We're going to build a six-axis collaborative robot arm for small workshops and test labs: picking parts, loading fixtures, holding things up to a camera. We'd make about 1,500 a year and sell through dealers, who install and repair them. They need to change electronics and motors with hand tools, without sending the arm back. It's a mid-priced product: cost matters, but not at the expense of precision.

It has to carry 3 kg at a reach of 622 mm, measured level from the shoulder axis to the last joint's axis. Every joint should manage 180°/s and at least 270° of travel, and the tool should come back to the same point within ±0.03 mm. Keep the arm under 17 kg so one person can lift it onto a bench. People work right beside it, so no cables outside and no gaps that take a finger. It must stop when it bumps into someone, and stay where it is when the power goes. Dust and splashes are normal, so IP54.

It stands on a level bench and runs on 48 V from a separate control box. Our pedestals have four M6 bolts and two 5 mm dowels on a 110 mm circle, and the foot must fit a 150 mm square. Grippers bolt to an ISO 9409-1-50-4-M6 face and plug into an eight-pole M12 connector that gives 24 V at 1.5 A. The user also needs to free the arm for guiding by hand, and record a point, from the tool end.

**Design reasoning**

## What the shoulder has to hold

Everything follows from the arm stretched out level. The payload alone gives 3 × 9.81 × 0.622 = 18.3 Nm at the shoulder. I estimate 9.9 kg of arm beyond that axis, without cables and grease, at a mean lever of 0.343 m, or 33.3 Nm. The total is 51.6 Nm, so each gram saved in the wrist counts.

Returning within ±0.03 mm at 622 mm means about 10 seconds of arc, which all the joints share. That rules out gears with play. At 180°/s a joint turns at 30 rpm, so a 100:1 reducer needs a 3,000 rpm motor.

## Layout: two sizes of joint, side by side

| Choice | Taken | Alternative | Why it loses |
|---|---|---|---|
| Reducer | strain wave, 100:1 | planetary with 3 arc minutes of play | 0.54 mm of play at 622 mm |
| Joint sizes | three large, three small | six large | 0.63 kg more bought parts in each wrist joint adds 10 Nm at the shoulder: 62 Nm on a 52 Nm reducer |
| Wrist | three offset axes, 102 mm apart | axes meeting at a point | the last drive then stands beyond the bend: 40 + 98 + 47 = 185 mm from there to the tool face, against 143 mm |
| Elbow | forearm beside the upper arm | both in one plane | tubes that start 54 mm from the axis touch at about 105° of fold: 210° of travel, short of 270° |
| Arm links | cast tubes with collars | extrusions with bonded ends | two more pieces and two bonds per link in the load path |

The shoulder axis stands 140 mm above the bench. The upper arm is 280 mm between axes and the forearm 240 mm; the wrist offset of 102 mm completes the 622. The two tubes' centre planes lie 115 mm apart, which leaves 115 − 45 − 40 = 30 mm of air between them.

## One joint, built as a stack

Each housing is a T of two cylinders, 90 mm across in the large joints and 80 mm in the small. A 5 mm web inside carries the reducer on one face and the motor on the other. The reducer's crossed roller bearing is also the joint's bearing. Its inner ring is fixed to an output flange, screwed to the neighbouring link.

The large flange has eight M4 screws on a 68 mm circle. At 3 Nm each clamps about 3.75 kN, so friction holds 8 × 3,750 × 0.15 × 0.034 = 153 Nm, above the 107 Nm peak; if a brake closing at speed brings 160 Nm, the dowel takes the rest, about 0.2 kN.

The motor shaft is hollow. A still narrower tube, fixed to the output flange, runs through it. It keeps the wires off the fast shaft and carries the output angle back to a second encoder beside the motor's own. One board under the cap reads both.

## Torque, axis by axis

Motor figures are rated torque × 100 × 0.75 efficiency.

| Axis | Needed to hold 3 kg, Nm | Reducer rated / peak, Nm | Motor, Nm | Brake, Nm |
|---|---|---|---|---|
| Base | acceleration only | 52 / 107 | 67 | 120 |
| Shoulder | 51.6, about 55 with cables and grease | 52 / 107 | 67 | 120 |
| Elbow | about 24 | 52 / 107 | 67 | 120 |
| Wrist 1 | about 6 | 10 / 36 | 19 | 30 |
| Wrist 2 | about 3.5 | 10 / 36 | 19 | 30 |
| Wrist 3 | 1.5, with the load 50 mm off axis | 10 / 36 | 19 | 30 |

Base and elbow use the shoulder's drive, so dealers stock two kinds of drive. If the brakes close at full speed, I estimate 160 Nm at most in a large reducer, which bears 191 Nm for a moment. That needs a test. The base's bearing also takes the shoulder's moment as tilt, and the supplier must confirm its rating.

The structure is lightly stressed. The upper arm's plain wall, 90 mm outside and 84 inside, has a section modulus of 17,260 mm³: 160 Nm gives 9 MPa. The forearm's, 80 and 75 mm, has 11,440 mm³: 14 MPa, against about 60 MPa that A356-T6 bears in fatigue. At the foot, the same moment puts 160 / (2 × 0.078), about 1 kN, on each of two M6 bolts, which clamp with about 9 kN.

## Joining the links with no screw outside

A screw square to the arm tube's end would need a driver reaching through the housing's far wall. I lean four M5 screws by 25° instead. Two are driven through the housing's open rear and two through its open front, so their sideways pulls cancel. The forearm's elbow end is screwed on from inside the tube, through holes in the wrist collar.

## Pieces, materials and processes

| Piece | Count | Material | Process |
|---|---|---|---|
| Base, elbow, two arm tubes | 4 | A356 | gravity die cast, T6, machined, painted |
| Joint housings | 3 + 3 | A356 | the same |
| Output flanges | 3 + 3 | 7075-T6 | turned, drilled |
| Cable tubes | 3 + 3 | 7075-T6 | turned, ground, hard anodised |
| Motor carriers, bearing plates | 6 + 6 | 6061-T6 | turned, drilled, slotted |
| Motor shafts | 3 + 3 | stainless 303 | turned, flats milled, seats ground |
| Cap rings | 3 + 3 | 6061-T6 | turned, painted |
| Caps, base cover | 6 + 1 | 5052-H32 | cut from sheet |
| Tool body, tool flange | 2 | 6061-T6 | turned, milled, anodised |
| Drive boards, tool board | 6 + 1 | FR4 | etched, reflowed |

At 1,500 arms a year a permanent mould pays for itself. A base from solid bar would start at 2.7 kg and lose more than half as chips. The hollows are wider than their mouths, so they need sand cores. Casting asks for draft on the base. The rings where large flanges screw on are 13 mm thick, for M4 holes drilled 11.6 mm deep.

Reducers, frameless motors, spring-applied brakes, bearings, encoder rings, seals and connectors are bought. The reducers have aluminium cases made to order, which saves weight but ties us to a supplier.

## Wires through the middle

A 3.5 mm power cable and a 2.2 mm link cable run from board to board. They pass bores of 11 mm in the large joints and 8 mm in the small, and take up the twist there: up to 175° each way in about 100 mm, or 85 mm in the small joints. How long the wires last must be tested before release. Travel is finite, so no slip rings are needed. The tool board makes 24 V from 48 V for the M12 connector and reads two buttons.

## Assembly and repair

Build from the base outward: output flange, reducer, housing (from the elbow on, the housing comes first), then the motor as a tested unit, encoder ring and board. Wires and caps come last. A dealer removes four cap screws to reach a board. With the board, the output encoder ring and the motor's own screws out, two M3 screws jack the motor free. A reducer needs the arm parted at that joint.

## Check against the brief

| Target | Verdict |
|---|---|
| 3 kg at 622 mm | missed on rated torque: about 55 Nm with cables and grease, against 52; within the reducer's 64 Nm cycle mean and the motor's 67 Nm, if the closed housing sheds its heat, which is to be tested |
| 180°/s | met: 3,000 rpm through 100:1 |
| 270° per joint | met by the joints: 300° at the elbow, 350° elsewhere; missed in use at the shoulder over a flat bench, where the elbow housing touches 20° below level and leaves 220°. For 270° the shoulder axis must stand 280 × sin 45° + 45 = 243 mm up, so dealers set the arm on a pedestal at least 110 mm high; whether the buyer's own pedestals are that high has still to be asked |
| ±0.03 mm | to be tested, once each joint's share is worked out |
| Under 17 kg | met: about 15 kg, estimated with cables and grease |
| No outside cables or finger gaps | cables met: only the supply cable leaves the foot; gaps met at the 0.5 mm seams, missed between folded links, where the tubes leave 30 mm, the wrist can close on the upper arm and the tool end on the forearm, and wrist 3's cap, 49.5 mm from wrist 2's axis, passes the forearm at 102 − 49.5 − 40 = 12.5 mm; the tool end passes wrist 1's housing, and wrist 3's housing the forearm, at 102 − 40 − 40 = 22 mm. A safety-rated limit in the control box must stop all of these at least 25 mm away, so that no finger is crushed; the model limits only single joints yet. This bars some folded poses, and what it leaves of the wrists' 270° must be worked out |
| Stops on contact | to be tested |
| Stays put without power | met: 120 Nm against less than 60 at the shoulder, 30 Nm against 6 in the wrist |
| IP54 | to be tested: O-rings at every seam and cap |
| 48 V supply | met: 4 A in ordinary work, through contacts for 17 A |
| Pedestal, 150 mm square | met: foot 128 mm across, supply socket 70 mm from the axis; the cable's plug reaches past the square; the dowels' angle to the bolts has still to be asked |
| ISO tool face | met: four M6 and a 6 mm pin hole on a 50 mm circle, 63 mm register |
| 24 V, 1.5 A at the tool | to be tested in a warm wrist; the tool board's plug has 1 A contacts, so 24 V and 0 V must get two each, which its ten poles allow with eight wires |
| Hand guiding, recording | buttons met; the effort of guiding against gear friction to be tested |
| Repair with hand tools | met: boards and motors come out at the cap, with the arm propped, since the brake leaves with the motor; a new motor needs its encoder shim gauged again; in wrists 1 and 2 the power wires must first come out of their plug, which can't pass the encoder ring |
| Mid-priced | not costed: needs suppliers' quotes and the buyer's target price |

Weak spots:

- **Shoulder:** about 1.1 kg of cables, grease and board parts adds 1.1 × 9.81 × 0.343 = 3.7 Nm. With the wrist tilted, the tool face reaches 663 mm and the shoulder needs about 1 Nm more. Both pass the rated 52 Nm and use the reducer's 64 Nm cycle mean, as does any gripper offset. The shoulder needs the next larger reducer, in a wider housing; the added weight sits on the axis, but dealers must stock a third kind. The housing, the output flange and the motor's fit to that reducer have still to be worked out, and the model that follows keeps the smaller one.
- **Contact:** it is sensed from motor current, without torque sensors, so gear friction can hide a light touch. The force on a struck person, and on a hand caught between links, must be measured and the speed lowered until it meets ISO/TS 15066; if that is too slow for the work, the joints need torque sensors.
- **Travel:** limits are in software only. With the elbow or wrist folded, some wrist angles would strike the upper arm or the forearm, so the control box's safety-rated limit must bar them too.
- **Output encoder:** its ring runs 1.3 mm under the board. Each gets a shim chosen at assembly, and the solder tails above it are cut to 0.3 mm before the board goes in.

I won't release the arm before the shoulder reducer and the contact forces are settled, the wrist's limit is proven on the arm and the buyer has answered on the pedestals' height and dowels.

design.py (build123d, millimetres) builds the pieces and their assembly, and ends with product, the parts list, where each made piece names the folder of its shop programs. Its other words: bodies: what moves as one, the first standing still; joins: how the copies of a body hold; joints: a tree, each at 0 in the pose drawn; couples: gears, screws, belts and cables; cables: drawn only; order: each copy with the way it comes from, and how far; show: about six seconds of the product at work; stands: false if it is held, hung or bolted down; mounted: what a wall, door or bench holds; yearly: how many are made in a year; spec: the ratings, loads, sizes and flows of such a product; drives: what moves each axis; tools: tool points with their payload; unit: two parts of one bought reducer or screw. Part 1 of 2:

FILE: design.py
"""Six-axis collaborative arm: 3 kg payload, 622 mm reach, three large and three small strain wave joints."""

from collections import defaultdict
from math import atan2, cos, degrees, hypot, pi, radians, sin, tan
from types import SimpleNamespace as Sizes

from build123d import *


# ---------------------------------------------------------------- skeleton
SHOULDER_HEIGHT, UPPER_ARM, FOREARM, TOOL_REACH = 140, 280, 240, 100
HEADING = 45  # of the shoulder axis, with J1 on its zero mark
AXES = ("base", "shoulder", "elbow", "wrist 1", "wrist 2", "wrist 3")
LINKS = ("foot", "turret", "upper arm", "forearm", "first wrist", "second wrist", "tool")
POSE = (0, -140, 110, -110, -90, 0)
LIMITS = ((-175, 175), (-265, 85), (-150, 150), (-265, 85), (-175, 175), (-175, 175))
RATIO, SPEED, PAYLOAD = 100, 180, 3

# ---------------------------------------------------------------- fits and fasteners
LEAD = 0.5  # lead-in chamfer
EDGE = 0.3  # broken edge
RIM_RUN_OUT = 1.5  # how far the chamfer of a cast rim runs on where a blend reaches it
SLIP = 0.03  # clearance of a pilot, off its diameter
SNUG, EASY = 0.05, 0.08  # clearance of a spigot in a thin turned rim: one that lines up bearings, and one that only closes
TIGHT = 0.04  # interference of a press fit
HOT_FIT = 0.08  # interference of a stator in its aluminium carrier; 0.03 of it is left at 100 C
JOURNAL = 0.01  # interference of a ground k5 bearing journal, and of the N6 seat of the motor's front bearing
LIGHT = 0.03  # interference of the hubs on the motor shaft; at its least, 0.01, it holds 500 N against the wave generator's 110 N of thrust
TRUE = 0.01  # clearance of the one pilot between the wave generator and the circular spline, and of the cable tube in its bearing
CAST_CORNER = 2  # inside corners of castings
BOND, SEAT_PLAY = 0.04, 0.02  # play for retaining compound, and round a ball bearing
PITCH = {2.5: 0.45, 3: 0.5, 4: 0.7, 5: 0.8, 6: 1, 11: 0.5, 12: 1, 14: 0.5, 16: 1.5}
CLEAR = {2.5: 2.9, 3: 3.4, 4: 4.5, 5: 5.5, 6: 6.6}
HEAD = {2.5: 4.5, 3: 5.5, 4: 7, 5: 8.5}  # ISO 4762
KEY = {2.5: 2, 3: 2.5, 4: 3, 5: 4}
COUNTERBORE = {2.5: 5, 3: 6, 4: 8}
DOWEL_D, DOWEL_DEPTH, DOWEL_SLIP, DOWEL_FREE = 4, 5, 4.02, 4.1
LONG_DOWEL, LONG_DOWEL_DEPTH = 14, 3

# ---------------------------------------------------------------- the two sizes of joint
# A joint's z runs from the face that its output drives back to its cap; its side port points along x.
LARGE = Sizes(
    name="Large", r=45, length=110, port_z=61, port_x=54,
    wall=4, seat_wall=4.5, arm_wall=3, elbow_collar=13, flange_channel=(),
    pilot_d=56, ring_r=34, ring_screw=(4, 12), ring_depth=10.5, ring_t=13, face_seal=75, arm_seal=75,  # screw ring of the output
    gear=20, cup_d=50, cup_length=29, teeth_w=7.5, rated=52, peak=107,  # gear set
    spline_d=61, spline_t=4, case_d=62, race_d=54, race_t=8, scallops=(),  # its rings
    boss_t=3, boss_r=12.5, boss_screw=(5, 25), boss_pin=(3, 8), boss_pin_r=14.5, race_pin_r=21,  # flexspline boss
    web_screw=("Web screw", 35), carrier_screw=("Carrier screw", 40), carrier_angles=(15, 75, 105, 165, 195, 255, 285, 345), pin_angle=180,
    stator_d=60, rotor_d=38, rotor_bore=24, stack=17, motor="0.9 Nm, 6 A", bearing="6804", rear_gap=1.5,
    spring_t=0.6, spring_w=3,  # wave washer behind the rear bearing
    brake_d=54, brake="1.2 Nm", brake_screw=(2.5, 16), tube_bearing="6702",
    arm_screws=(27, 18),  # from the middle of the side face, along the joint and across it
    grams=dict(outer=135, inner=170, case=75, spline=115, cup=35, cam=95, core=165, winding=110, rotor=90, brake=190, disc=15, spring=1.3))
SMALL = Sizes(
    name="Small", r=40, length=98, port_z=53, port_x=49,
    wall=3, seat_wall=3, arm_wall=2.5, elbow_collar=9, flange_channel=(40, 71),
    pilot_d=46, ring_r=29, ring_screw=(3, 10), ring_depth=7.5, ring_t=9.5, face_seal=65, arm_seal=72,
    gear=14, cup_d=36, cup_length=23.5, teeth_w=6, rated=10, peak=36,
    spline_d=48, spline_t=3, case_d=46, race_d=36, race_t=3.5, scallops=(22.5, 67.5, 112.5, 202.5, 247.5, 292.5, 337.5),
    boss_t=2.5, boss_r=9.25, boss_screw=(3, 20), boss_pin=(2, 6), boss_pin_r=10.5, race_pin_r=14.5,
    web_screw=("Short web screw", 25), carrier_screw=("Short carrier screw", 35), carrier_angles=(0, 90, 180, 270), pin_angle=157.5,
    stator_d=50, rotor_d=29, rotor_bore=19, stack=8, motor="0.25 Nm, 2 A", bearing="6803", rear_gap=4,
    spring_t=0.4, spring_w=2,
    brake_d=40, brake="0.3 Nm", brake_screw=(2.5, 12), tube_bearing="6701",
    arm_screws=(25, 14),
    grams=dict(outer=70, inner=75, case=40, spline=72, cup=18, cam=40, core=55, winding=65, rotor=30, brake=88, disc=15, spring=0.5))
JOINTS = (LARGE, LARGE, LARGE, SMALL, SMALL, SMALL)
BEARINGS = {"6804": (20, 23.8, 32, 7), "6803": (17, 19.9, 26, 5), "6702": (15, 17.2, 21, 4), "6701": (12, 14.2, 18, 4)}  # bore, inner ring, outside, width

SEAM, BLEND, PORT_STEP = 0.5, 6, 0.1
MARK_D, MARK_LONG, MARK_SHORT = 1.5, 3, 1.5  # notches at the seams; the long ones meet when the arm stands upright on its zeros
LIP, LIP_T, WEB_T, SEAL_LENGTH = 6.7, 7.5, 5, 8  # inside the housings
FLANGE_T, PILOT_T, PILOT_DEPTH, RACE_RECESS, SEAL_GAP = 7, 3, 4, 1.5, 0.2
RACE_TOP, RACE_RIM, CASE_SPIGOT, SPLINE_PROUD, SCALLOP_D, BOSS_SCREWS, BOSS_PIN_ANGLES = 16, 6, 1.5, 1.5, 16, 8, (22.5, 202.5)  # reducer
CORD, GROOVE_W, SLIDING_GLAND, STATIC_GLAND, SEAM_SEAL_Z = 1.5, 2, 1.3, 1.2, 3.5  # O-rings
CAP_CORD, CAP_GLAND, CAP_GROOVE_W = 1, 0.75, 1.35  # face seal under the cap ring
LIP_SEAL_T = 3  # grease seal in the wave generator's nose
WEB_THREAD, WEB_ANGLES = 3, (45, 135, 225, 315)
PLATE_T, PLATE_SPIGOT, PLATE_SHOULDER, HEAD_SLOT, JACK_ANGLES = 4.5, 2, 1.5, 6.5, (60, 240)  # bearing plate
CARRIER_FLANGE, CARRIER_WALL, END_TURN, COIL_GAP, SPRING_GAP, LEAD_SLOT = 3, 2, 3.5, 0.5, 1.2, 6
SPRING_FREE, SPRING_WAVES, SPRING_PLAY, HUB_FLOOR, HUB_WALL = 2, 3, 0.5, 1.4, 2
STATOR_SLOTS, SLOT_OPENING = 18, 1.5
CAM_SEAT, TAIL, COLLAR, FLAT, TUBE_WALL = 8, 10, 1, 0.5, 2  # motor shaft and cable tube
FLAT_RELIEF, RELIEF_LENGTH = 0.15, 3.5  # the shaft's flats stand clear of the motor encoder's hub, which is pressed onto the round
BRAKE_T, BRAKE_SCREW_R, BRAKE_ANGLES, BRAKE_GRIP, BRAKE_LUG, DISC_D, DISC_T, DISC_Z = 14.5, 21.5, (60, 180, 300), 4.5, 5.5, 36, 2, 4.4
# Encoder rings of 32 pole pairs. The master track's radius is 32 x pole width / pi, and the reader's middle lies half the tracks' distance inside it.
MOTOR_TRACK = round(32 * 2 / pi - 2, 2)  # iC-MU200: poles of 2, tracks 4 apart
OUTPUT_TRACK = round(32 * 1.28 / pi - 1.8, 2)  # iC-MU: poles of 1.28, tracks 3.6 apart
MOTOR_RING_D, MOTOR_RING_BORE, OUTPUT_RING_D = 43, 30, 28.5
RING_SEAT, NUT_Z, TRACK_TOP, NUT_WALL = 0.5, 2.5, 4.5, 1.2  # heights from the brake's face, and the clamping nut
SHIM_T, SHIM_W, SHIM_PLAY = 0.2, 3, 0.1  # shim under the output ring, chosen at assembly for a gap of 0.3 to 0.35 to its reader
# Two arm screws are driven through the housing's open rear and two through its open front, so that their side pulls cancel
ARM_SCREW, ARM_SLANT, ARM_SEAT, ARM_ACCESS, ARM_THREAD, ARM_SPOT = (5, 16), 25, 6, 9.5, 11.2, 6
ARM_SPOT_DEPTH = round(ARM_SPOT / 2 * tan(radians(ARM_SLANT)) + 0.2, 1)

CAP_RIM, CAP_HEIGHT, CAP_BEVEL, CAP_T, CAP_SCREW_IN, CAP_ANGLES = 1.5, 4.5, 9, 1.5, 3.3, (45, 135, 225, 315)
CAP_LEDGE, CAP_LIP, CAP_PLAY = 3, 4.5, 0.25
BUTTON_SCREW, BUTTON_THREAD = (2.5, 6), 5.5  # ISO 7380

BOARD_D, BOARD_BORE, BOARD_T, BOARD_HOLE = 64, 14, 1.6, 2.7
POST_R, POST_ANGLES, POST_H, POST_AF, POST_STUD, BOARD_SCREW = 24.5, (0, 110, 250), 6, 4.5, 4, (2.5, 5)
NOTCH_X, NOTCH_Y, NOTCH_R = 28, 13.5, 6  # where the leads pass the drive board
POWER_D, LINK_D, THIN_PAIR_D, MOTOR_LEAD_D, IO_LEAD_D, EARTH_LEAD_D = 3.5, 2.2, 1.5, 3, 2.5, 2
BEND_R, DROP_X, LINK_DROP = 10.5, 27, 36  # the link cable drops at that angle
BRAKE_OUTLET, OUTLET_T = (24.8, -16.6), 5
LEAD_ANGLE = -degrees(atan2(NOTCH_Y, DROP_X))
RACE_Z = FLANGE_T - RACE_RECESS

for s in (LARGE, SMALL):
    s.room_r, s.seat_r, s.mouth_r = s.r - s.wall, s.r - s.seat_wall, s.r - LIP
    s.seal_r, s.plate_r, s.floor_r = s.seat_r + LEAD, s.mouth_r - 0.4, s.mouth_r - 0.1
    s.web_screw_r = s.r - 10
    s.gear_r, s.gear_top = s.web_screw_r + 3.5, RACE_TOP + s.cup_length
    s.web_top = s.gear_top - SPLINE_PROUD
    s.web_z = s.web_top - WEB_T
    s.case_top = s.web_z - s.spline_t
    s.room_z, s.room_top = s.web_top + 5, s.length - LIP_T - (LIP - s.wall)
    s.journal_d, s.shoulder_d, s.bearing_d, s.bearing_w = BEARINGS[s.bearing]
    s.tube_d, _, s.tube_bearing_d, s.tube_bearing_w = BEARINGS[s.tube_bearing]
    s.front_z = s.gear_top + PLATE_SHOULDER
    s.shaft_z = s.front_z - CAM_SEAT
    s.grease_z = s.shaft_z - 1 - LIP_SEAL_T
    s.carrier_z = s.web_top + PLATE_T
    s.stack_z = s.carrier_z + PLATE_SPIGOT + COIL_GAP + END_TURN
    s.stack_top = s.stack_z + s.stack
    s.rear_z, s.coil_room = s.stack_top + s.rear_gap, s.stack_top + END_TURN + COIL_GAP
    s.brake_z = s.rear_z + s.bearing_w
    s.hub_d, s.hub_top = s.bearing_d + 2 * HUB_WALL, s.brake_z + SPRING_GAP + HUB_FLOOR
    s.brake_top = s.brake_z + BRAKE_T
    s.shaft_top, s.shaft_bore, s.tail_d = s.brake_z + TAIL, s.tube_d + 1, s.journal_d - 1
    s.flats, s.tube_end_d = s.tail_d - 2 * FLAT, s.tube_d - 1
    s.tube_bearing_z, s.tube_top = s.brake_top + RING_SEAT - EDGE - s.tube_bearing_w, s.brake_top + TRACK_TOP + EDGE
    s.board_z = s.brake_top + POST_H

# Board connectors: width, height, the body's back and mouth from the footprint's middle, how far the plug stands out, and the locating peg
BUS = Sizes(name="Bus", kind="Molex Micro-Fit 3.0, 2 x 2 contacts, two a pole, 17 A", w=10, h=7.4, back=-1, mouth=8.9, out=7, peg=4.3)
PHASE = Sizes(name="Motor", kind="Molex Micro-Fit 3.0, 2 x 3 contacts, two a phase, 17 A", w=12.6, h=7.4, back=-1, mouth=8.9, out=7, peg=4.3)
LINK = Sizes(name="Link", kind="Molex Pico-Clasp, 4 poles, 1 A", w=6, h=3, back=-1.9, mouth=3.5, out=2.5, peg=None)
BRANCH = Sizes(name="Branch", kind="Molex Pico-Lock 1.5, 2 poles, 3 A", w=6.8, h=2.4, back=-2.8, mouth=3.3, out=2, peg=None)
SIGNAL = Sizes(name="Signal", kind="JST GH, 2 poles, 1 A", w=5.8, h=3, back=-1.6, mouth=2.5, out=3, peg=None)
TOOL_IO = Sizes(name="IO", kind="Molex Pico-Clasp, 10 poles, 1 A", w=12, h=3, back=-1.9, mouth=3.5, out=2.5, peg=None)
TOOL_BUS = Sizes(name="Tool bus", kind="JST PH upright, 4 poles, 2 A", w=12, h=4.5, back=0, mouth=6, out=3, peg=None)
CONNECTORS, PEG_D = (BUS, PHASE, LINK, BRANCH, SIGNAL, TOOL_IO, TOOL_BUS), 3
# Their places on the drive board, each opening along its x: for the harness through the shaft, the one through the side port, motor, brake and tool
SHAFT_SOCKET, SHAFT_LINK = Pos(-26.5, 0), Rot(0, 0, 126) * Pos(16, 0) * Rot(0, 0, 180)
PORT_SOCKET, PORT_LINK = Pos(1.1, NOTCH_Y), Pos(1, 24)
MOTOR_SOCKET, BRAKE_SOCKET, BRANCH_SOCKET = Pos(-22, -NOTCH_Y), Pos(8, -25.3), Pos(-0.3, -26) * Rot(0, 0, 90)
DRIVE_SOCKETS = ((BUS, SHAFT_SOCKET), (BUS, PORT_SOCKET), (PHASE, MOTOR_SOCKET), (SIGNAL, BRAKE_SOCKET), (LINK, SHAFT_LINK), (LINK, PORT_LINK), (BRANCH, BRANCH_SOCKET))

# ---------------------------------------------------------------- base, arm tubes, elbow, tool
FOOT_R, FOOT_H, CONE_TOP, BASE_BLEND, DRAFT = 64, 14, 66, 15, 1.5
BASE_H = SHOULDER_HEIGHT - LARGE.port_z
BOLT_R, BOLT_ANGLES, POCKET_Z, POCKET_R, POCKET_HALF, POCKET_EDGE = 55, (45, 135, 225, 315), 20, 7, 55, 1.5  # four M6 on a 110 circle
FOOT_PIN_D, FOOT_PIN_DEPTH, FOOT_PIN_ANGLES = 5, 6, (0, 180)
NECK_WALL, FOOT_WALL, FOOT_RING_R, FOOT_RING_T, PILLAR_R, PILLAR_AT = 10, 13, 39, 10, 19, 60
COVER_D, COVER_T, COVER_Z, COVER_SCREW_R, COVER_SEAL = 99, 2, 4, 45.5, 82
INLET_Z, INLET_PAD, INLET_FACE, INLET_THREAD, INLET_TAPPED, INLET_LENGTH = 24, 26, 62, 16, 20, 16
INLET_SPOT = 30  # the supply socket's seat takes a 19 socket spanner
SPOT_D, SPOT_DEPTH, EARTH_R, EARTH_SCREW, LUG_T, WASHER_T = 12, 1, 31.5, (3, 10), 0.8, 0.5  # spot faces and the earth point
EARTH_Z = BASE_H - LARGE.ring_t + SPOT_DEPTH

ELBOW_X, ELBOW_CROWN, ELBOW_WALL, ELBOW_STEPS = 60, 10, 3, 8
UPPER_TUBE = UPPER_ARM - 2 * LARGE.port_x
FORE_TUBE = FOREARM - ELBOW_X - SMALL.port_x
COLLAR_T, SPIGOT_WALL = 13, 4
ELBOW_SCREW, ELBOW_SCREW_R, ELBOW_ANGLES, ELBOW_THREAD, ELBOW_RING, ELBOW_ACCESS = (5, 16), 30, (55, 125, 235, 305), 9.5, 13, 9.5

TOOL_LENGTH = TOOL_REACH - SMALL.port_z
TOOL_SEAM, TOOL_SHOULDER, TOOL_SCREW_R, TOOL_SCREW, TOOL_SCREW_SINK = 15, 41, 35.5, (3, 25), 6
REGISTER_D, RECESS_D, RECESS_DEPTH, FACE_R, FACE_THREAD, FACE_DEPTH, FACE_PIN = 63, 31.5, 20, 25, 6, 8, 6  # ISO 9409-1-50-4-M6
FACE_ANGLES = (45, 135, 225, 315)
SIDE_Z, SIDE_SPOT, SIDE_FACE, SIDE_THREAD, BUTTON_ANGLES, IO_ANGLE = 27, 15, 37, 12, (0, 270), 90
SIDE_LENGTH, SIDE_TAPPED, TOOL_BORE, TOOL_SPIGOT, TOOL_FLOOR, TOOL_BOSS_WALL, TOOL_THREAD = 14, 9, 64, 3.5, 35, 2, 6
TOOL_BOARD_D, TOOL_BOARD_R, TOOL_BOARD_ANGLES = 61, 26.5, (0, 90, 180, 270)
TOOL_BOARD_Z = TOOL_SEAM + TOOL_SPIGOT
IO_Z, IO_SPOT, IO_THREAD, COUPLING_THREAD, COUPLING_DEPTH = 28.5, 19, 16, 12, 8  # a sunk M12 receptacle needs an M16 x 1.5 hole, and so a wider seat than the buttons
BUTTON_SOCKET_R, IO_SOCKET_R, SOCKET_TURN = 24, 20, 60
LOOP_R, LOOP_HEIGHTS = 19.3, (26, 28, 32)  # the tool's leads make a spare turn round the flange's boss
RING_ANGLES = tuple(22.5 + 45 * k for k in range(8))

FROM_FLOOR = (Align.CENTER, Align.CENTER, Align.MIN)
FROM_TOP = (Align.CENTER, Align.CENTER, Align.MAX)
FLIP = Rot(180, 0, 0)


# ================================================================ features
def circle_of(r, angles, z=0):
    """Places on a bolt circle, each turned to face outward."""
    return [Rot(0, 0, a) * Pos(r, 0, z) for a in angles]


def evenly(count):
    return [360 * k / count for k in range(count)]


def chamfered(corners):
    """An outline from its corners (r, z); a third number chamfers that corner."""
    points = []
    for k, (r, z, *size) in enumerate(corners):
        if not size:
            points.append((r, z))
            continue
        for other in (corners[k - 1], corners[(k + 1) % len(corners)]):
            share = size[0] / hypot(other[0] - r, other[1] - z)
            points.append((r + (other[0] - r) * share, z + (other[1] - z) * share))
    return points


def half_section(corners):
    """The sketch that is revolved about z."""
    with BuildSketch(Plane.XZ) as section:
        with BuildLine():
            Polyline(*chamfered(corners), close=True)
        make_face()
    return section.sketch


def ring_section(bore, outside, z0, z1, *edge):
    return half_section([(bore / 2, z0, *edge), (outside / 2, z0, *edge), (outside / 2, z1, *edge), (bore / 2, z1, *edge)])


def holes(places, d, depth):
    """Plain holes, down from each place."""
    with Locations(*places):
        Cylinder(d / 2, depth, align=FROM_TOP, mode=Mode.SUBTRACT)


def drilled_depth(d, thread_depth):
    return thread_depth + 1.6 * PITCH[d]


def tapped_holes(places, d, depth):
    holes(places, d, depth)
    holes(places, d - PITCH[d], drilled_depth(d, depth))


def dowel_holes(places, d=DOWEL_D, depth=DOWEL_DEPTH):
    """Blind reamed holes with a lead-in."""
    holes(places, d, depth)
    holes(places, round(d) - 0.2, depth + 0.6)
    with Locations(*places):
        Cone(d / 2, d / 2 + EDGE, EDGE, align=FROM_TOP, mode=Mode.SUBTRACT)


def pilot_bore(face, d, depth=PILOT_DEPTH):
    with Locations(face):
        Cylinder(d / 2, depth, align=FROM_TOP, mode=Mode.SUBTRACT)
        Cone(d / 2, d / 2 + LEAD, LEAD, align=FROM_TOP, mode=Mode.SUBTRACT)


def broken_rim(face, r):
    """Breaks the outer edge of a round face."""
    with BuildPart(mode=Mode.PRIVATE) as edge:
        revolve(half_section([(r - EDGE, 0), (r - EDGE + RIM_RUN_OUT, 0), (r - EDGE + RIM_RUN_OUT, -RIM_RUN_OUT)]), Axis.Z)
    add(face * edge.part, mode=Mode.SUBTRACT)


def seal_groove(face, bore):
    """For an O-ring of that bore."""
    with BuildSketch(Plane(face)) as groove:
        Circle(bore / 2 + GROOVE_W)
        Circle(bore / 2, mode=Mode.SUBTRACT)
    extrude(groove.sketch, STATIC_GLAND, dir=-Plane(face).z_dir, mode=Mode.SUBTRACT)


def on(frame, places):
    return [frame * place for place in places]


def zero_marks(face, s, long, *short):
    """Notches across the rim of a face, at these angles."""
    holes(on(face, circle_of(s.r, [long])), MARK_D, MARK_LONG)
    if short:
        holes(on(face, circle_of(s.r, short)), MARK_D, MARK_SHORT)


def ring_pin(s):
    return Pos(-s.ring_r, 0, 0)


def screw_ring(face, s):
    """The seal groove, the tapped holes and the dowel hole that take an output flange."""
    seal_groove(face, s.face_seal)
    tapped_holes(on(face, circle_of(s.ring_r, RING_ANGLES)), s.ring_screw[0], s.ring_depth)
    dowel_holes([face * ring_pin(s)])


def gear_screws(s, z):
    """The screws that clamp web, circular spline and gear case to the output bearing's outer race."""
    return circle_of(s.web_screw_r, sorted(WEB_ANGLES + s.carrier_angles), z)


def port(s):
    """A housing's side face: z points out of it, x toward the cap."""
    return Location(Plane((s.port_x, 0, s.port_z), x_dir=(0, 0, 1), z_dir=(1, 0, 0)))


def arm_screw_places(s, ends=(1, -1)):
    """Where the slanted screws cross a side face; z points back along each screw, out through the housing's rear (1) or front (-1)."""
    x, y = s.arm_screws
    return [Pos(end * x, side * y, 0) * Rot(0, 180 - end * ARM_SLANT, 0) for end in ends for side in (1, -1)]


# ================================================================ base
def base_skin():
    lean = tan(radians(DRAFT))
    with BuildPart() as skin:
        with BuildSketch(Plane.XZ) as section:
            Polygon((0, 0), (FOOT_R, 0), (FOOT_R - FOOT_H * lean, FOOT_H), (LARGE.r + (BASE_H - CONE_TOP) * lean, CONE_TOP), (LARGE.r, BASE_H), (0, BASE_H), align=None)
            fillet([v for v in section.vertices() if 1 < v.Y < BASE_H - 1], BASE_BLEND)
        revolve(axis=Axis.Z)
        # four V-shaped pockets over the bolts
        with BuildSketch(mode=Mode.PRIVATE) as vee:
            tip, reach = -POCKET_R / sin(radians(POCKET_HALF)), 3 * POCKET_R
            spread = reach * tan(radians(POCKET_HALF))
            Polygon((tip, 0), (tip + reach, -spread), (tip + reach, spread), align=None)
            fillet(vee.vertices().sort_by(Axis.X)[0], POCKET_R)
        for place in circle_of(BOLT_R, BOLT_ANGLES, POCKET_Z):
            extrude(place * vee.sketch, BASE_H, taper=-DRAFT, mode=Mode.SUBTRACT)
        fillet([e for e in skin.edges() if e.geom_type not in (GeomType.LINE, GeomType.CIRCLE) and e.center().Z > POCKET_Z + 1], POCKET_EDGE)
        # pad for the supply socket
        with BuildSketch(Plane(Pos(0, INLET_FACE, FOOT_RING_T) * Rot(90 + DRAFT, 0, 0))) as pad:
            Trapezoid(INLET_PAD + 1, INLET_Z + INLET_PAD / 2 - FOOT_RING_T, 90 - DRAFT, align=(Align.CENTER, Align.MIN))
            fillet(pad.vertices().group_by(Axis.Y)[-1], INLET_PAD / 2 - 1)
        extrude(amount=INLET_FACE - LARGE.r)
    return skin.part


def base_room():
    """The cored hollow. The wall thickens toward the foot, whose risers feed the neck through it and the pillars behind the pockets."""
    roof, neck = BASE_H - LARGE.ring_t, LARGE.pilot_d / 2 - 2
    with BuildPart() as room:
        with BuildSketch(Plane.XZ) as section:
            Polygon((0, FOOT_RING_T), (FOOT_R - FOOT_WALL, FOOT_RING_T), (LARGE.r - NECK_WALL, roof), (0, roof), align=None)
            fillet([v for v in section.vertices() if v.X > 1], 2 * CAST_CORNER)
        revolve(axis=Axis.Z)
        holes(circle_of(PILLAR_AT, BOLT_ANGLES, BASE_H), 2 * PILLAR_R, BASE_H)
        fillet(room.faces().filter_by(GeomType.CYLINDER).edges(), CAST_CORNER)
        Cylinder(FOOT_RING_R, FOOT_RING_T + CAST_CORNER, align=FROM_FLOOR)
        Cylinder(neck, BASE_H, align=FROM_FLOOR)
    return room.part


BASE_TOP = Pos(0, 0, BASE_H) * Rot(0, 0, HEADING)
COVER_SEAT = Pos(0, 0, COVER_Z) * FLIP
INLET = Pos(0, INLET_FACE - 2, INLET_Z) * Rot(-90, 0, 0)


def make_base():
    with BuildPart() as base:
        add(base_skin())
        add(base_room(), mode=Mode.SUBTRACT)
        broken_rim(FLIP, FOOT_R)
        broken_rim(BASE_TOP, LARGE.r)
        pilot_bore(BASE_TOP, LARGE.pilot_d)
        screw_ring(BASE_TOP, LARGE)
        zero_marks(BASE_TOP, LARGE, 180)
        holes(circle_of(BOLT_R, BOLT_ANGLES, POCKET_Z), CLEAR[6], POCKET_Z)
        holes(circle_of(BOLT_R, BOLT_ANGLES, POCKET_Z), SPOT_D, SPOT_DEPTH)
        dowel_holes(on(FLIP, circle_of(BOLT_R, FOOT_PIN_ANGLES)), FOOT_PIN_D, FOOT_PIN_DEPTH)
        pilot_bore(FLIP, COVER_D + 1, COVER_Z)
        seal_groove(COVER_SEAT, COVER_SEAL)
        tapped_holes(on(FLIP, circle_of(COVER_SCREW_R, BOLT_ANGLES, -COVER_Z)), BUTTON_SCREW[0], BUTTON_THREAD)
        holes([INLET * Pos(0, 0, 5)], INLET_SPOT, 5)
        holes([INLET], INLET_THREAD, INLET_TAPPED)
        holes([Pos(0, EARTH_R, BASE_H)], EARTH_SCREW[0], LARGE.ring_t)
        holes([Pos(0, EARTH_R, EARTH_Z)], SPOT_D, EARTH_Z)
    return base.part


def make_base_cover():
    with BuildPart() as cover:
        with BuildSketch():
            Circle(COVER_D / 2)
        extrude(amount=COVER_T)
        holes(circle_of(COVER_SCREW_R, BOLT_ANGLES, COVER_T), CLEAR[BUTTON_SCREW[0]], COVER_T)
    return cover.part


# ================================================================ housings, caps, arm tubes, elbow
def housing_skin(s, stock=0):
    """A T of two cylinders with a blend; stock lengthens its three ends."""
    with BuildPart() as skin:
        with BuildSketch(Plane((0, 0, SEAM - stock), x_dir=(-1, 0, 0))):
            Circle(s.r)
        extrude(amount=s.length + 2 * BLEND)
        with BuildSketch(Plane((0, 0, s.port_z), x_dir=(0, 0, -1), z_dir=(1, 0, 0))):
            Circle(s.r - PORT_STEP)
        extrude(amount=s.port_x + stock)
        fillet([e for e in skin.edges() if e.geom_type not in (GeomType.LINE, GeomType.CIRCLE)], BLEND)
        split(bisect_by=Plane.XY.offset(s.length + stock), keep=Keep.BOTTOM)
    return skin.part


def port_room(s):
    """The cored hollow behind the side face, and the window for the harness."""
    window_r, floor = s.pilot_d / 2 - 2, Plane.XY.offset(s.room_z + 1)
    with BuildPart() as room:
        with BuildSketch(Plane(port(s)).offset(-s.ring_t)):
            Circle(s.seat_r)
        extrude(amount=s.ring_t - s.port_x)
        split(bisect_by=floor, keep=Keep.TOP)
        split(bisect_by=Plane.XY.offset(s.room_top - 1), keep=Keep.BOTTOM)
        fillet([e for e in room.edges() if e.center().X > 1], CAST_CORNER)
        with BuildSketch(Plane(port(s))):
            Circle(window_r)
        extrude(amount=-s.port_x)
        split(bisect_by=floor, keep=Keep.TOP)
        with BuildSketch(Plane(port(s))):
            Circle(window_r)
        extrude(amount=s.r - s.port_x)
    return room.part


def housing(s):
    with BuildPart() as shell:
        add(housing_skin(s))
        # seal bore, reducer room, web, motor room and the lip for the cap
        web, gland = (s.spline_d + SLIP) / 2, s.mouth_r + CAP_GROOVE_W
        revolve(half_section([(0, SEAM), (s.seal_r + LEAD, SEAM), (s.seal_r, SEAM + LEAD), (s.seal_r, SEAL_LENGTH), (s.seat_r, SEAL_LENGTH), (s.seat_r, s.web_z),
                              (web, s.web_z, LEAD), (web, s.web_top), (s.floor_r, s.web_top), (s.floor_r, s.room_z - (s.room_r - s.floor_r)), (s.room_r, s.room_z),
                              (s.room_r, s.room_top), (s.mouth_r, s.length - LIP_T), (s.mouth_r, s.length - CAP_GLAND, EDGE), (gland, s.length - CAP_GLAND),
                              (gland, s.length), (0, s.length)]), Axis.Z, mode=Mode.SUBTRACT)
        add(port_room(s), mode=Mode.SUBTRACT)
        broken_rim(Pos(0, 0, SEAM) * FLIP, s.r)
        broken_rim(Pos(0, 0, s.length), s.r)
        broken_rim(port(s), s.r - PORT_STEP)
        pilot_bore(port(s), s.pilot_d)
        holes(gear_screws(s, s.web_top), CLEAR[WEB_THREAD], WEB_T)
        holes(circle_of(s.web_screw_r, [s.pin_angle], s.web_top), DOWEL_SLIP, WEB_T)
        tapped_holes(circle_of(s.r - CAP_SCREW_IN, CAP_ANGLES, s.length), BUTTON_SCREW[0], BUTTON_THREAD)
        zero_marks(Pos(0, 0, SEAM) * FLIP, s, 180, 0)
        zero_marks(port(s), s, 180, 0, 90, 270)
    return shell.part


def make_joint_housing(s):
    """Its side face takes the output flange of another joint."""
    with BuildPart() as shell:
        add(housing(s))
        screw_ring(port(s), s)
    return shell.part


def make_arm_housing(s):
    """Its side face takes an arm tube."""
    with BuildPart() as shell:
        add(housing(s))
        seats = [port(s) * place * Pos(0, 0, ARM_SEAT) for place in arm_screw_places(s)]
        holes(seats, CLEAR[ARM_SCREW[0]], 2 * ARM_SEAT)
        holes([seat * FLIP for seat in seats], ARM_ACCESS, s.length)
        dowel_holes([port(s) * ring_pin(s)])
        seal_groove(port(s), s.arm_seal)
    return shell.part


def cap_ring_section(s):
    inside, lip = s.r - CAP_BEVEL, s.mouth_r - 0.1
    return [(inside, -CAP_LIP), (lip, -CAP_LIP, LEAD), (lip, 0), (s.r, 0), (s.r, CAP_RIM), (inside + LEAD, CAP_HEIGHT), (inside, CAP_HEIGHT),
            (inside, CAP_HEIGHT - CAP_T), (inside - CAP_LEDGE, CAP_HEIGHT - CAP_T), (inside - CAP_LEDGE, CAP_RIM), (inside, CAP_RIM)]


def make_cap_ring(s):
    with BuildPart() as ring:
        revolve(half_section(cap_ring_section(s)), Axis.Z)
        screws = circle_of(s.r - CAP_SCREW_IN, CAP_ANGLES, CAP_HEIGHT)
        holes(screws, CLEAR[BUTTON_SCREW[0]], CAP_HEIGHT)
        holes(screws, COUNTERBORE[BUTTON_SCREW[0]], CAP_HEIGHT - CAP_RIM)
    return ring.part


def make_cap(s):
    with BuildPart() as cap:
        with BuildSketch():
            Circle(s.r - CAP_BEVEL - CAP_PLAY)
        extrude(amount=CAP_T)
    return cap.part


def arm_tube_inside(s, length):
    """The cored bore, with a collar at each end."""
    neck, inside = s.pilot_d / 2 - SPIGOT_WALL, s.r - s.arm_wall
    return [(neck, length + PILOT_T), (neck, length - s.elbow_collar), (inside, length - s.elbow_collar, 1.5), (inside, COLLAR_T, 1.5), (neck, COLLAR_T), (neck, -PILOT_T)]


def arm_tube_section(s, length):
    spigot = (s.pilot_d - SLIP) / 2
    return [(spigot, -PILOT_T, LEAD), (spigot, 0), (s.r, 0, EDGE), (s.r, length, EDGE), (spigot, length), (spigot, length + PILOT_T, LEAD), *arm_tube_inside(s, length)]


def arm_tube_end(face, s):
    """Spot faces and threads for the slanted screws, and the dowel hole; z of the face points into the tube."""
    holes([face * place * Pos(0, 0, ARM_SEAT) for place in arm_screw_places(s)], ARM_SPOT, ARM_SEAT + ARM_SPOT_DEPTH)
    tapped_holes(on(face, arm_screw_places(s)), ARM_SCREW[0], ARM_THREAD)
    dowel_holes([face * ring_pin(s) * FLIP], DOWEL_SLIP, DOWEL_DEPTH + LEAD)


UPPER_FAR_END = Pos(0, 0, UPPER_TUBE) * FLIP
FORE_FAR_END = Pos(0, 0, FORE_TUBE) * FLIP


def make_upper_arm_tube():
    with BuildPart() as tube:
        revolve(half_section(arm_tube_section(LARGE, UPPER_TUBE)), Axis.Z)
        for face in (Location(), UPPER_FAR_END):
            arm_tube_end(face, LARGE)
    return tube.part


def make_forearm_tube():
    with BuildPart() as tube:
        revolve(half_section(arm_tube_section(SMALL, FORE_TUBE)), Axis.Z)
        arm_tube_end(Location(), SMALL)
        # the elbow's screws, and holes through the wrist collar for them and their driver
        holes(circle_of(ELBOW_SCREW_R, ELBOW_ANGLES, FORE_TUBE), CLEAR[ELBOW_SCREW[0]], SMALL.elbow_collar)
        holes(circle_of(ELBOW_SCREW_R, ELBOW_ANGLES, FORE_TUBE - SMALL.elbow_collar + SPOT_DEPTH), ELBOW_ACCESS, FORE_TUBE)
        dowel_holes([FORE_FAR_END * ring_pin(SMALL) * FLIP], DOWEL_SLIP, DOWEL_DEPTH + LEAD)
    return tube.part


ELBOW_END = Location(Plane((ELBOW_X, 0, -LARGE.port_x), x_dir=(0, 0, -1), z_dir=(1, 0, 0)))


def elbow_skin(wall=0, stock=0):
    """A quarter bend with a full outer crown, which narrows from the large to the small diameter; stock lengthens both ends."""
    with BuildPart() as bend:
        for k in range(-1, ELBOW_STEPS + 2):
            a = radians(90 * k / ELBOW_STEPS)
            r, swell = SMALL.r + (LARGE.r - SMALL.r) * cos(a) ** 2 - wall, ELBOW_CROWN / 2 * sin(2 * a) ** 2
            centre = (ELBOW_X - (ELBOW_X + swell) * cos(a), 0, -(LARGE.port_x + swell) * sin(a))
            with BuildSketch(Plane(centre, x_dir=(cos(a), 0, sin(a)), z_dir=(sin(a), 0, -cos(a)))):
                Ellipse(r + swell, r)
        loft()
        with Locations((ELBOW_X + stock, 0, stock)):
            Box(3 * ELBOW_X, 3 * ELBOW_X, 3 * ELBOW_X, align=(Align.MAX, Align.CENTER, Align.MAX), mode=Mode.INTERSECT)
    return bend.part


def elbow_room():
    with BuildPart() as room:
        add(elbow_skin(ELBOW_WALL, -ELBOW_RING))
        fillet(room.faces().filter_by(GeomType.PLANE).edges(), CAST_CORNER)
        for face, s in ((Location(), LARGE), (ELBOW_END, SMALL)):
            with Locations(face):
                Cylinder(s.pilot_d / 2 - 2, ELBOW_RING + 1, align=FROM_TOP)
    return room.part


def make_elbow():
    with BuildPart() as elbow:
        add(elbow_skin())
        add(elbow_room(), mode=Mode.SUBTRACT)
        broken_rim(Location(), LARGE.r)
        broken_rim(ELBOW_END, SMALL.r)
        pilot_bore(Location(), LARGE.pilot_d)
        screw_ring(Location(), LARGE)
        zero_marks(Location(), LARGE, 0, 180)
        pilot_bore(ELBOW_END, SMALL.pilot_d)
        tapped_holes(on(ELBOW_END, circle_of(ELBOW_SCREW_R, ELBOW_ANGLES)), ELBOW_SCREW[0], ELBOW_THREAD)
        dowel_holes([ELBOW_END * ring_pin(SMALL)])
        seal_groove(ELBOW_END, SMALL.arm_seal)
    return elbow.part


# ================================================================ inside a joint: made pieces
def output_flange_section(s):
    bore, pilot, rim = s.tube_end_d / 2, (s.pilot_d - SLIP) / 2, s.seal_r - SEAL_GAP
    return [(bore, -PILOT_T, EDGE), (pilot, -PILOT_T, LEAD), (pilot, 0), (rim, 0, EDGE), (rim, FLANGE_T, LEAD),
            (s.race_d / 2, FLANGE_T, EDGE), (s.race_d / 2, RACE_Z), (bore, RACE_Z, EDGE)]


def ring_screw_seat(s):
    return FLANGE_T - s.ring_screw[0] - 0.4


def make_output_flange(s):
    with BuildPart() as flange:
        revolve(half_section(output_flange_section(s)), Axis.Z)
        revolve(ring_section(2 * (s.seal_r - SLIDING_GLAND), 2 * s.r, SEAM_SEAL_Z - GROOVE_W / 2, SEAM_SEAL_Z + GROOVE_W / 2), Axis.Z, mode=Mode.SUBTRACT)
        screws = circle_of(s.ring_r, RING_ANGLES, FLANGE_T)
        holes(screws, CLEAR[s.ring_screw[0]], FLANGE_T)
        if s.flange_channel:  # one channel for all heads lightens the wrist
            revolve(ring_section(*s.flange_channel, ring_screw_seat(s), FLANGE_T), Axis.Z, mode=Mode.SUBTRACT)
        else:
            holes(screws, COUNTERBORE[s.ring_screw[0]], FLANGE_T - ring_screw_seat(s))
        holes([Pos(0, 0, FLANGE_T) * ring_pin(s)], DOWEL_SLIP, FLANGE_T)
        holes(circle_of(s.boss_r, evenly(BOSS_SCREWS), RACE_Z), s.boss_screw[0], RACE_Z + PILOT_T)
        dowel_holes([Pos(s.race_pin_r, 0, RACE_Z)])
    return flange.part


def cable_tube_section(s, stock=0):
    """Stock is left on the outside, where the lip seal runs and the bearing sits, for grinding."""
    bore, outside, foot, seat = s.tube_d / 2 - TUBE_WALL, (s.tube_d - TRUE) / 2 + stock, (s.tube_end_d + TIGHT) / 2, (s.tube_end_d - SEAT_PLAY) / 2
    shoulder = s.brake_top + RING_SEAT
    return [(bore, -PILOT_T, EDGE), (foot, -PILOT_T, EDGE), (foot, RACE_Z), (outside, RACE_Z), (outside, shoulder, 0.2), (seat, shoulder), (seat, s.tube_top, EDGE), (bore, s.tube_top, EDGE)]


def tube_flat(s):
    return s.tube_end_d / 2 - FLAT


def make_cable_tube(s):
    """The output encoder ring is clocked by the flat, and a nut on the threaded end clamps it to the shoulder."""
    with BuildPart() as tube:
        revolve(half_section(cable_tube_section(s)), Axis.Z)
        with Locations((tube_flat(s) - SEAT_PLAY, 0, s.brake_top + RING_SEAT)):
            Box(2, s.tube_d, TRACK_TOP, align=(Align.MIN, Align.CENTER, Align.MIN), mode=Mode.SUBTRACT)
    return tube.part


def bearing_plate_section(s):
    """The recess centres the front bearing, and with it the wave generator, on the circular spline itself."""
    seat, recess, spigot = (s.bearing_d - JOURNAL) / 2, (s.spline_d + TRUE) / 2, (s.stator_d - HOT_FIT - SNUG) / 2
    roof, floor, top = s.gear_top + EDGE, s.carrier_z + PLATE_SPIGOT, s.front_z + s.bearing_w
    return [(seat - PLATE_SHOULDER, roof), (recess, roof), (recess, s.web_top, EDGE), (s.plate_r, s.web_top, EDGE), (s.plate_r, s.carrier_z, EDGE), (spigot, s.carrier_z),
            (spigot, floor, LEAD), (s.hub_d / 2, floor), (s.hub_d / 2, top, EDGE), (seat, top, LEAD), (seat, s.front_z), (seat - PLATE_SHOULDER, s.front_z)]


def carrier_screw_holes(s, top, depth):
    holes(circle_of(s.web_screw_r, s.carrier_angles, top), CLEAR[WEB_THREAD], depth)
    holes(circle_of(s.web_screw_r, [s.pin_angle], top), DOWEL_FREE, depth)


def make_bearing_plate(s):
    with BuildPart() as plate:
        revolve(half_section(bearing_plate_section(s)), Axis.Z)
        carrier_screw_holes(s, s.carrier_z, PLATE_T)
        holes(circle_of(s.web_screw_r, JACK_ANGLES, s.carrier_z), WEB_THREAD, PLATE_T)  # two carrier screws in these threads jack the motor out
        with BuildSketch(Plane.XY.offset(s.web_top)):  # room for the heads of the web screws
            with Locations(*circle_of(s.web_screw_r + HEAD_SLOT / 2, WEB_ANGLES)):
                SlotCenterToCenter(HEAD_SLOT, HEAD_SLOT)
        extrude(amount=PLATE_T, mode=Mode.SUBTRACT)
    return plate.part


def coil_room_r(s):
    return s.stator_d / 2 - 0.7


def motor_carrier_section(s):
    bore, outside, seat, hub = (s.stator_d - HOT_FIT) / 2, s.stator_d / 2 + CARRIER_WALL, (s.bearing_d + SEAT_PLAY) / 2, (s.hub_d - SLIP) / 2
    flange_top, stop, floor = s.carrier_z + CARRIER_FLANGE, s.stack_top, s.brake_z + SPRING_GAP
    return [(bore, s.carrier_z, LEAD), (s.plate_r, s.carrier_z, EDGE), (s.plate_r, flange_top, EDGE), (outside, flange_top), (outside, s.brake_z, LEAD), (hub, s.brake_z),
            (hub, s.hub_top, LEAD), (seat - 3, s.hub_top), (seat - 3, floor), (seat, floor), (seat, s.rear_z, LEAD), (coil_room_r(s), s.rear_z), (coil_room_r(s), stop), (bore, stop)]


def lead_slot_r(s):
    return s.stator_d / 2 - 1


def make_motor_carrier(s):
    with BuildPart() as carrier:
        revolve(half_section(motor_carrier_section(s)), Axis.Z)
        if s.rear_z < s.coil_room:  # the rear bearing reaches into the winding's end turns
            revolve(ring_section(s.hub_d, 2 * coil_room_r(s), s.rear_z, s.coil_room), Axis.Z, mode=Mode.SUBTRACT)
        carrier_screw_holes(s, s.carrier_z + CARRIER_FLANGE, CARRIER_FLANGE)
        holes(circle_of(s.web_screw_r, JACK_ANGLES, s.carrier_z + CARRIER_FLANGE), CLEAR[WEB_THREAD], CARRIER_FLANGE)
        holes(circle_of(BRAKE_SCREW_R, BRAKE_ANGLES, s.brake_z), s.brake_screw[0], s.brake_z - s.coil_room)
        with BuildSketch(Plane.XY.offset(s.brake_z)):  # way out for the motor lead
            with Locations(*circle_of(lead_slot_r(s) + LEAD_SLOT / 2, [LEAD_ANGLE])):
                SlotCenterToCenter(LEAD_SLOT, LEAD_SLOT)
        extrude(amount=s.stack_top + LEAD - s.brake_z, mode=Mode.SUBTRACT)
    return carrier.part


def motor_shaft_section(s, stock=0):
    """Stock is left on the two journals and the two ends for grinding."""
    bore, rotor, collar, shoulder = s.shaft_bore / 2, (s.rotor_bore - BOND) / 2, s.rotor_bore / 2 + COLLAR, s.journal_d / 2 + COLLAR
    end, journal = (s.tail_d + LIGHT) / 2 + stock, (s.journal_d + JOURNAL) / 2 + stock
    front_top, collar_top = s.front_z + s.bearing_w, s.stack_top + COLLAR
    return [(bore, s.shaft_z, EDGE), (end, s.shaft_z, EDGE), (end, s.front_z + EDGE), (journal, s.front_z + EDGE, 0.2), (journal, front_top), (rotor, front_top, 0.2),
            (rotor, s.stack_top), (collar, s.stack_top), (collar, collar_top), (shoulder, collar_top), (shoulder, s.rear_z), (journal, s.rear_z),
            (journal, s.brake_z, 0.2), (end, s.brake_z), (end, s.shaft_top, EDGE), (bore, s.shaft_top, EDGE)]


def shaft_ends(s):
    """Each end's face, and the length of its flats: for the wave generator, and for the brake disc and the encoder ring."""
    return (Pos(0, 0, s.shaft_z) * FLIP, CAM_SEAT), (Pos(0, 0, s.shaft_top), TAIL - LEAD)


def make_motor_shaft(s):
    with BuildPart() as shaft:
        revolve(half_section(motor_shaft_section(s)), Axis.Z)
        for face, length in shaft_ends(s):
            with Locations(*on(face, circle_of((s.flats - BOND) / 2, evenly(2)))):
                Box(2, s.tail_d, length, align=(Align.MIN, Align.CENTER, Align.MAX), mode=Mode.SUBTRACT)
        with Locations(*circle_of(s.flats / 2 - FLAT_RELIEF, evenly(2), s.shaft_top)):
            Box(2, s.tail_d, RELIEF_LENGTH, align=(Align.MIN, Align.CENTER, Align.MAX), mode=Mode.SUBTRACT)
    return shaft.part


def make_drive_board():
    with BuildPart() as board:
        with BuildSketch() as outline:
            Circle(BOARD_D / 2)
            with Locations((NOTCH_X, NOTCH_Y), (NOTCH_X, -NOTCH_Y)):
                Circle(NOTCH_R, mode=Mode.SUBTRACT)
            fillet([v for v in outline.vertices() if abs(v.Y) > 1], 1)
            Circle(BOARD_BORE / 2, mode=Mode.SUBTRACT)
        extrude(amount=BOARD_T)
        holes(circle_of(POST_R, POST_ANGLES, BOARD_T), BOARD_HOLE, BOARD_T)
        holes([at * Pos(c.peg, 0, BOARD_T) for c, at in DRIVE_SOCKETS if c.peg], PEG_D, BOARD_T)
    return board.part


# ================================================================ tool end; z runs from the J6 seam to the tool face
def tool_body_section(stock=0):
    """Stock is left in the pilot for fine boring."""
    bore, spigot = SMALL.pilot_d / 2 - stock, (TOOL_BORE - EASY) / 2
    return [(bore, 0, LEAD + stock), (SMALL.r, 0, EDGE), (SMALL.r, TOOL_SEAM, EDGE), (spigot, TOOL_SEAM), (spigot, TOOL_BOARD_Z, LEAD), (bore, TOOL_BOARD_Z, EDGE + stock)]


TOOL_PIN = Pos(-TOOL_SCREW_R, 0, TOOL_SEAM)


def make_tool_body():
    with BuildPart() as body:
        revolve(half_section(tool_body_section()), Axis.Z)
        revolve(ring_section(TOOL_BORE - 2 * STATIC_GLAND, TOOL_BORE, TOOL_SEAM, TOOL_SEAM + GROOVE_W), Axis.Z, mode=Mode.SUBTRACT)  # O-ring groove
        screw_ring(FLIP, SMALL)
        zero_marks(FLIP, SMALL, 0)
        tapped_holes(circle_of(TOOL_SCREW_R, RING_ANGLES, TOOL_SEAM), TOOL_SCREW[0], TOOL_THREAD)
        tapped_holes(circle_of(TOOL_BOARD_R, TOOL_BOARD_ANGLES, TOOL_BOARD_Z), BUTTON_SCREW[0], BUTTON_THREAD)
        dowel_holes([TOOL_PIN])
    return body.part


RECESS_Z = TOOL_LENGTH - RECESS_DEPTH


def tool_flange_section():
    register, roof = (REGISTER_D - SLIP) / 2, RECESS_Z - TOOL_BOSS_WALL
    return [(0, roof), (TOOL_BORE / 2, roof), (TOOL_BORE / 2, TOOL_SEAM, LEAD), (SMALL.r, TOOL_SEAM, EDGE), (SMALL.r, TOOL_SHOULDER, LEAD), (register, TOOL_SHOULDER),
            (register, TOOL_LENGTH, LEAD), (RECESS_D / 2, TOOL_LENGTH, LEAD), (RECESS_D / 2, RECESS_Z), (0, RECESS_Z)]


def side_place(angle):
    """The seat of a button or of the tool connector; z points outward."""
    return Rot(0, 0, angle) * Pos(SIDE_FACE, 0, IO_Z if angle == IO_ANGLE else SIDE_Z) * Rot(0, 90, 0)


SIDE_HOLES = (*[(a, SIDE_THREAD, SIDE_SPOT) for a in BUTTON_ANGLES], (IO_ANGLE, IO_THREAD, IO_SPOT))


def make_tool_flange():
    with BuildPart() as flange:
        revolve(half_section(tool_flange_section()), Axis.Z)
        # channel for the buttons and the connector
        revolve(ring_section(RECESS_D + 2 * TOOL_BOSS_WALL, TOOL_BORE - 1, TOOL_SEAM, TOOL_FLOOR), Axis.Z, mode=Mode.SUBTRACT)
        tapped_holes(circle_of(FACE_R, FACE_ANGLES, TOOL_LENGTH), FACE_THREAD, FACE_DEPTH)
        dowel_holes([Pos(FACE_R, 0, TOOL_LENGTH)], FACE_PIN, FACE_DEPTH)
        screws = circle_of(TOOL_SCREW_R, RING_ANGLES, TOOL_SHOULDER)
        holes(screws, CLEAR[TOOL_SCREW[0]], TOOL_SHOULDER)
        holes(screws, COUNTERBORE[TOOL_SCREW[0]], TOOL_SCREW_SINK)
        dowel_holes([TOOL_PIN * FLIP], DOWEL_SLIP, DOWEL_DEPTH + LEAD)
        for angle, thread, spot in SIDE_HOLES:
            tapped_holes([side_place(angle)], thread, SIDE_TAPPED)
            holes([side_place(angle) * FLIP], spot, 5)
    return flange.part

def make_tool_board():
    with BuildPart() as board:
        with BuildSketch():
            Circle(TOOL_BOARD_D / 2)
        extrude(amount=BOARD_T)
        holes(circle_of(TOOL_BOARD_R, TOOL_BOARD_ANGLES, BOARD_T), BOARD_HOLE, BOARD_T)
    return board.part


# ================================================================ bought parts
def raceway(s, gap):
    """The V between the rings of the crossed roller bearing; its rollers are drawn with the inner ring."""
    r, z = s.race_d / 2 + gap, (SEAL_LENGTH + RACE_TOP) / 2
    return [(r, z - 3), (r + 3, z), (r, z + 3)]


def make_inner_race(s):
    with BuildPart() as race:
        revolve(half_section([(s.shaft_bore / 2, RACE_Z), (s.race_d / 2 - 0.01, RACE_Z, LEAD), *raceway(s, -0.01), (s.race_d / 2 - 0.01, RACE_TOP), (s.shaft_bore / 2, RACE_TOP)]), Axis.Z)
        holes(circle_of(s.boss_r, evenly(BOSS_SCREWS), RACE_TOP), CLEAR[s.boss_screw[0]], RACE_TOP)
        holes([Pos(s.race_pin_r, 0, RACE_Z) * FLIP], DOWEL_SLIP, DOWEL_DEPTH + LEAD)
        holes(circle_of(s.boss_pin_r, BOSS_PIN_ANGLES, RACE_TOP + s.boss_t), *s.boss_pin)
    return race.part


def scallops(s):
    """Lighten the wrist reducers between their screws."""
    if s.scallops:
        holes(circle_of(s.gear_r - LEAD, s.scallops, s.web_z), SCALLOP_D, s.web_z)


def make_outer_race(s):
    with BuildPart() as race:
        bore, rim, spigot, under = s.race_d / 2 + 0.03, s.race_d / 2 + RACE_RIM, s.case_d / 2, RACE_TOP - s.race_t
        revolve(half_section([(bore, SEAL_LENGTH), *raceway(s, 0.03), (bore, RACE_TOP), (rim, RACE_TOP), (rim, SEAL_LENGTH)]), Axis.Z)
        revolve(ring_section(2 * rim, 2 * s.gear_r, under, RACE_TOP), Axis.Z)
        revolve(ring_section(2 * (spigot - CASE_SPIGOT), 2 * spigot, RACE_TOP, RACE_TOP + CASE_SPIGOT), Axis.Z)
        holes(gear_screws(s, RACE_TOP), WEB_THREAD, s.race_t)
        scallops(s)
    return race.part


def make_gear_case(s):
    with BuildPart() as case:
        revolve(ring_section(s.case_d, 2 * s.gear_r, RACE_TOP, s.case_top, EDGE), Axis.Z)
        holes(gear_screws(s, s.case_top), CLEAR[WEB_THREAD], s.case_top)
        scallops(s)
    return case.part


def make_circular_spline(s):
    with BuildPart() as spline:
        teeth, ring, spigot, foot = s.cup_d / 2 + 0.05, s.spline_d / 2, s.case_d / 2, s.case_top - CASE_SPIGOT
        revolve(half_section([(spigot - CASE_SPIGOT, foot), (spigot, foot), (spigot, s.case_top), (s.gear_r, s.case_top), (s.gear_r, s.web_z, EDGE), (ring, s.web_z), (ring, s.gear_top, 0.2),
                              (teeth, s.gear_top), (teeth, s.gear_top - s.teeth_w), (spigot - CASE_SPIGOT, s.gear_top - s.teeth_w, 2)]), Axis.Z)
        holes(gear_screws(s, s.web_z), CLEAR[WEB_THREAD], s.spline_t)
        holes(circle_of(s.web_screw_r, [s.pin_angle], s.web_z), DOWEL_D, LONG_DOWEL_DEPTH)
        scallops(s)
    return spline.part


def make_flexspline(s):
    with BuildPart() as cup:
        r, boss, z = s.cup_d / 2, s.boss_r + HEAD[s.boss_screw[0]] / 2 + 0.3, RACE_TOP
        revolve(half_section([(s.shaft_bore / 2, z), (boss, z), (boss, z + 1), (r, z + 1), (r, s.gear_top), (r - 0.5, s.gear_top), (r - 0.5, z + 1.5), (boss, z + 1.5),
                              (boss, z + s.boss_t), (s.shaft_bore / 2, z + s.boss_t)]), Axis.Z)
        holes(circle_of(s.boss_r, evenly(BOSS_SCREWS), z + s.boss_t), CLEAR[s.boss_screw[0]], s.boss_t)
        holes(circle_of(s.boss_pin_r, BOSS_PIN_ANGLES, z + s.boss_t), *s.boss_pin)
    return cup.part


def shaft_end(s, z, play=0):
    with BuildSketch(Plane.XY.offset(z)) as end:
        Circle(s.tail_d / 2 + play)
        Rectangle(s.flats, s.tail_d + 1, mode=Mode.INTERSECT)
    return end.sketch


def make_wave_generator(s):
    """The oval cam with its flexible ball bearing is drawn round."""
    with BuildPart() as cam:
        r, seat, collar = s.cup_d / 2 - 0.55, s.tube_bearing_d / 2, s.shoulder_d / 2 - EDGE
        z0, z1, seal_top = s.gear_top - s.teeth_w, s.gear_top - EDGE, s.grease_z + LIP_SEAL_T
        revolve(half_section([(0, seal_top), (seat, seal_top), (seat, s.grease_z, EDGE), (seat + HUB_WALL, s.grease_z), (seat + HUB_WALL, z0), (r, z0, LEAD), (r, z1),
                              (collar, z1), (collar, s.front_z), (0, s.front_z)]), Axis.Z)
        extrude(shaft_end(s, s.front_z), s.grease_z - s.front_z, mode=Mode.SUBTRACT)
    return cam.part


def make_grease_seal(s):
    """A shaft seal without a garter spring; its lip faces the grease, and is drawn 0.15 into the cable tube."""
    with BuildPart() as seal:
        tube, outside, t = s.tube_d / 2, s.tube_bearing_d / 2, LIP_SEAL_T
        revolve(half_section([(outside - 1, 0), (outside, 0), (outside, t, EDGE), (tube + 0.7, t), (tube - 0.15, 0.7), (tube + 0.35, 0.4), (tube + 1.1, t - 0.9), (outside - 1, t - 0.9)]), Axis.Z)
    return seal.part


def stator_slots(s):
    with BuildSketch(Plane.XY.offset(s.stack_z)) as slots:
        with PolarLocations(s.rotor_d / 2 + 2, STATOR_SLOTS):
            Rectangle((s.stator_d - s.rotor_d) / 2 - 5, 3.5, align=(Align.MIN, Align.CENTER))
    return slots.sketch


def make_stator(s):
    """Its stack of insulated 0.2 electrical steel sheets is drawn solid."""
    with BuildPart() as core:
        revolve(ring_section(s.rotor_d + 1, s.stator_d, s.stack_z, s.stack_z + s.stack, EDGE), Axis.Z)
        extrude(stator_slots(s), s.stack, mode=Mode.SUBTRACT)
        with Locations(*circle_of(s.rotor_d / 2, evenly(STATOR_SLOTS), s.stack_z)):  # each slot opens to the bore between two tooth tips
            Box(3, SLOT_OPENING, s.stack, align=(Align.MIN, Align.CENTER, Align.MIN), mode=Mode.SUBTRACT)
    return core.part


def make_winding(s):
    with BuildPart() as winding:
        extrude(stator_slots(s), s.stack)
        for z in (s.stack_z - END_TURN, s.stack_z + s.stack):
            revolve(ring_section(s.rotor_d + 2, s.stator_d - 2, z, z + END_TURN, LEAD), Axis.Z)
    return winding.part


def make_rotor(s):
    with BuildPart() as rotor:
        revolve(ring_section(s.rotor_bore, s.rotor_d, s.stack_z, s.stack_z + s.stack), Axis.Z)
        with Locations(*circle_of(s.rotor_d / 2, evenly(16), s.stack_z)):  # gaps between the sixteen magnets
            Box(4, 1, s.stack, align=FROM_FLOOR, mode=Mode.SUBTRACT)
    return rotor.part


def ball_track(number, gap):
    """The balls are drawn as a rib on the inner ring."""
    _, between, _, width = BEARINGS[number]
    r, z = between / 2 + gap, width / 2
    return [(r, 0), (r, z - 1), (r + 1, z), (r, z + 1), (r, width)]


def make_bearing_inner(number):
    bore, _, _, width = BEARINGS[number]
    with BuildPart() as ring:
        revolve(half_section([(bore / 2, 0, EDGE), *ball_track(number, 0), (bore / 2, width, EDGE)]), Axis.Z)
    return ring.part


def make_bearing_outer(number):
    _, _, outside, width = BEARINGS[number]
    with BuildPart() as ring:
        revolve(half_section([(outside / 2, 0, EDGE), *ball_track(number, 0.03), (outside / 2, width, EDGE)]), Axis.Z)
    return ring.part


def make_wave_spring(s):
    """Drawn nearly as fitted, with its crests 0.2 into the carrier that they press on."""
    rise, r = SPRING_GAP + 0.2 - s.spring_t, (s.bearing_d - SPRING_PLAY - s.spring_w) / 2
    with BuildPart() as spring:
        for half in (0, 180):
            for a in range(half, half + 181, 10):
                with BuildSketch(Plane.XZ.rotated((0, 0, a))):
                    with Locations((r, rise * sin(radians(SPRING_WAVES * a / 2)) ** 2)):
                        Rectangle(s.spring_w, s.spring_t, align=(Align.CENTER, Align.MIN))
            loft(ruled=True)
    return spring.part


def brake_screw_seat(s):
    return s.brake_z - BRAKE_GRIP + s.brake_screw[1]
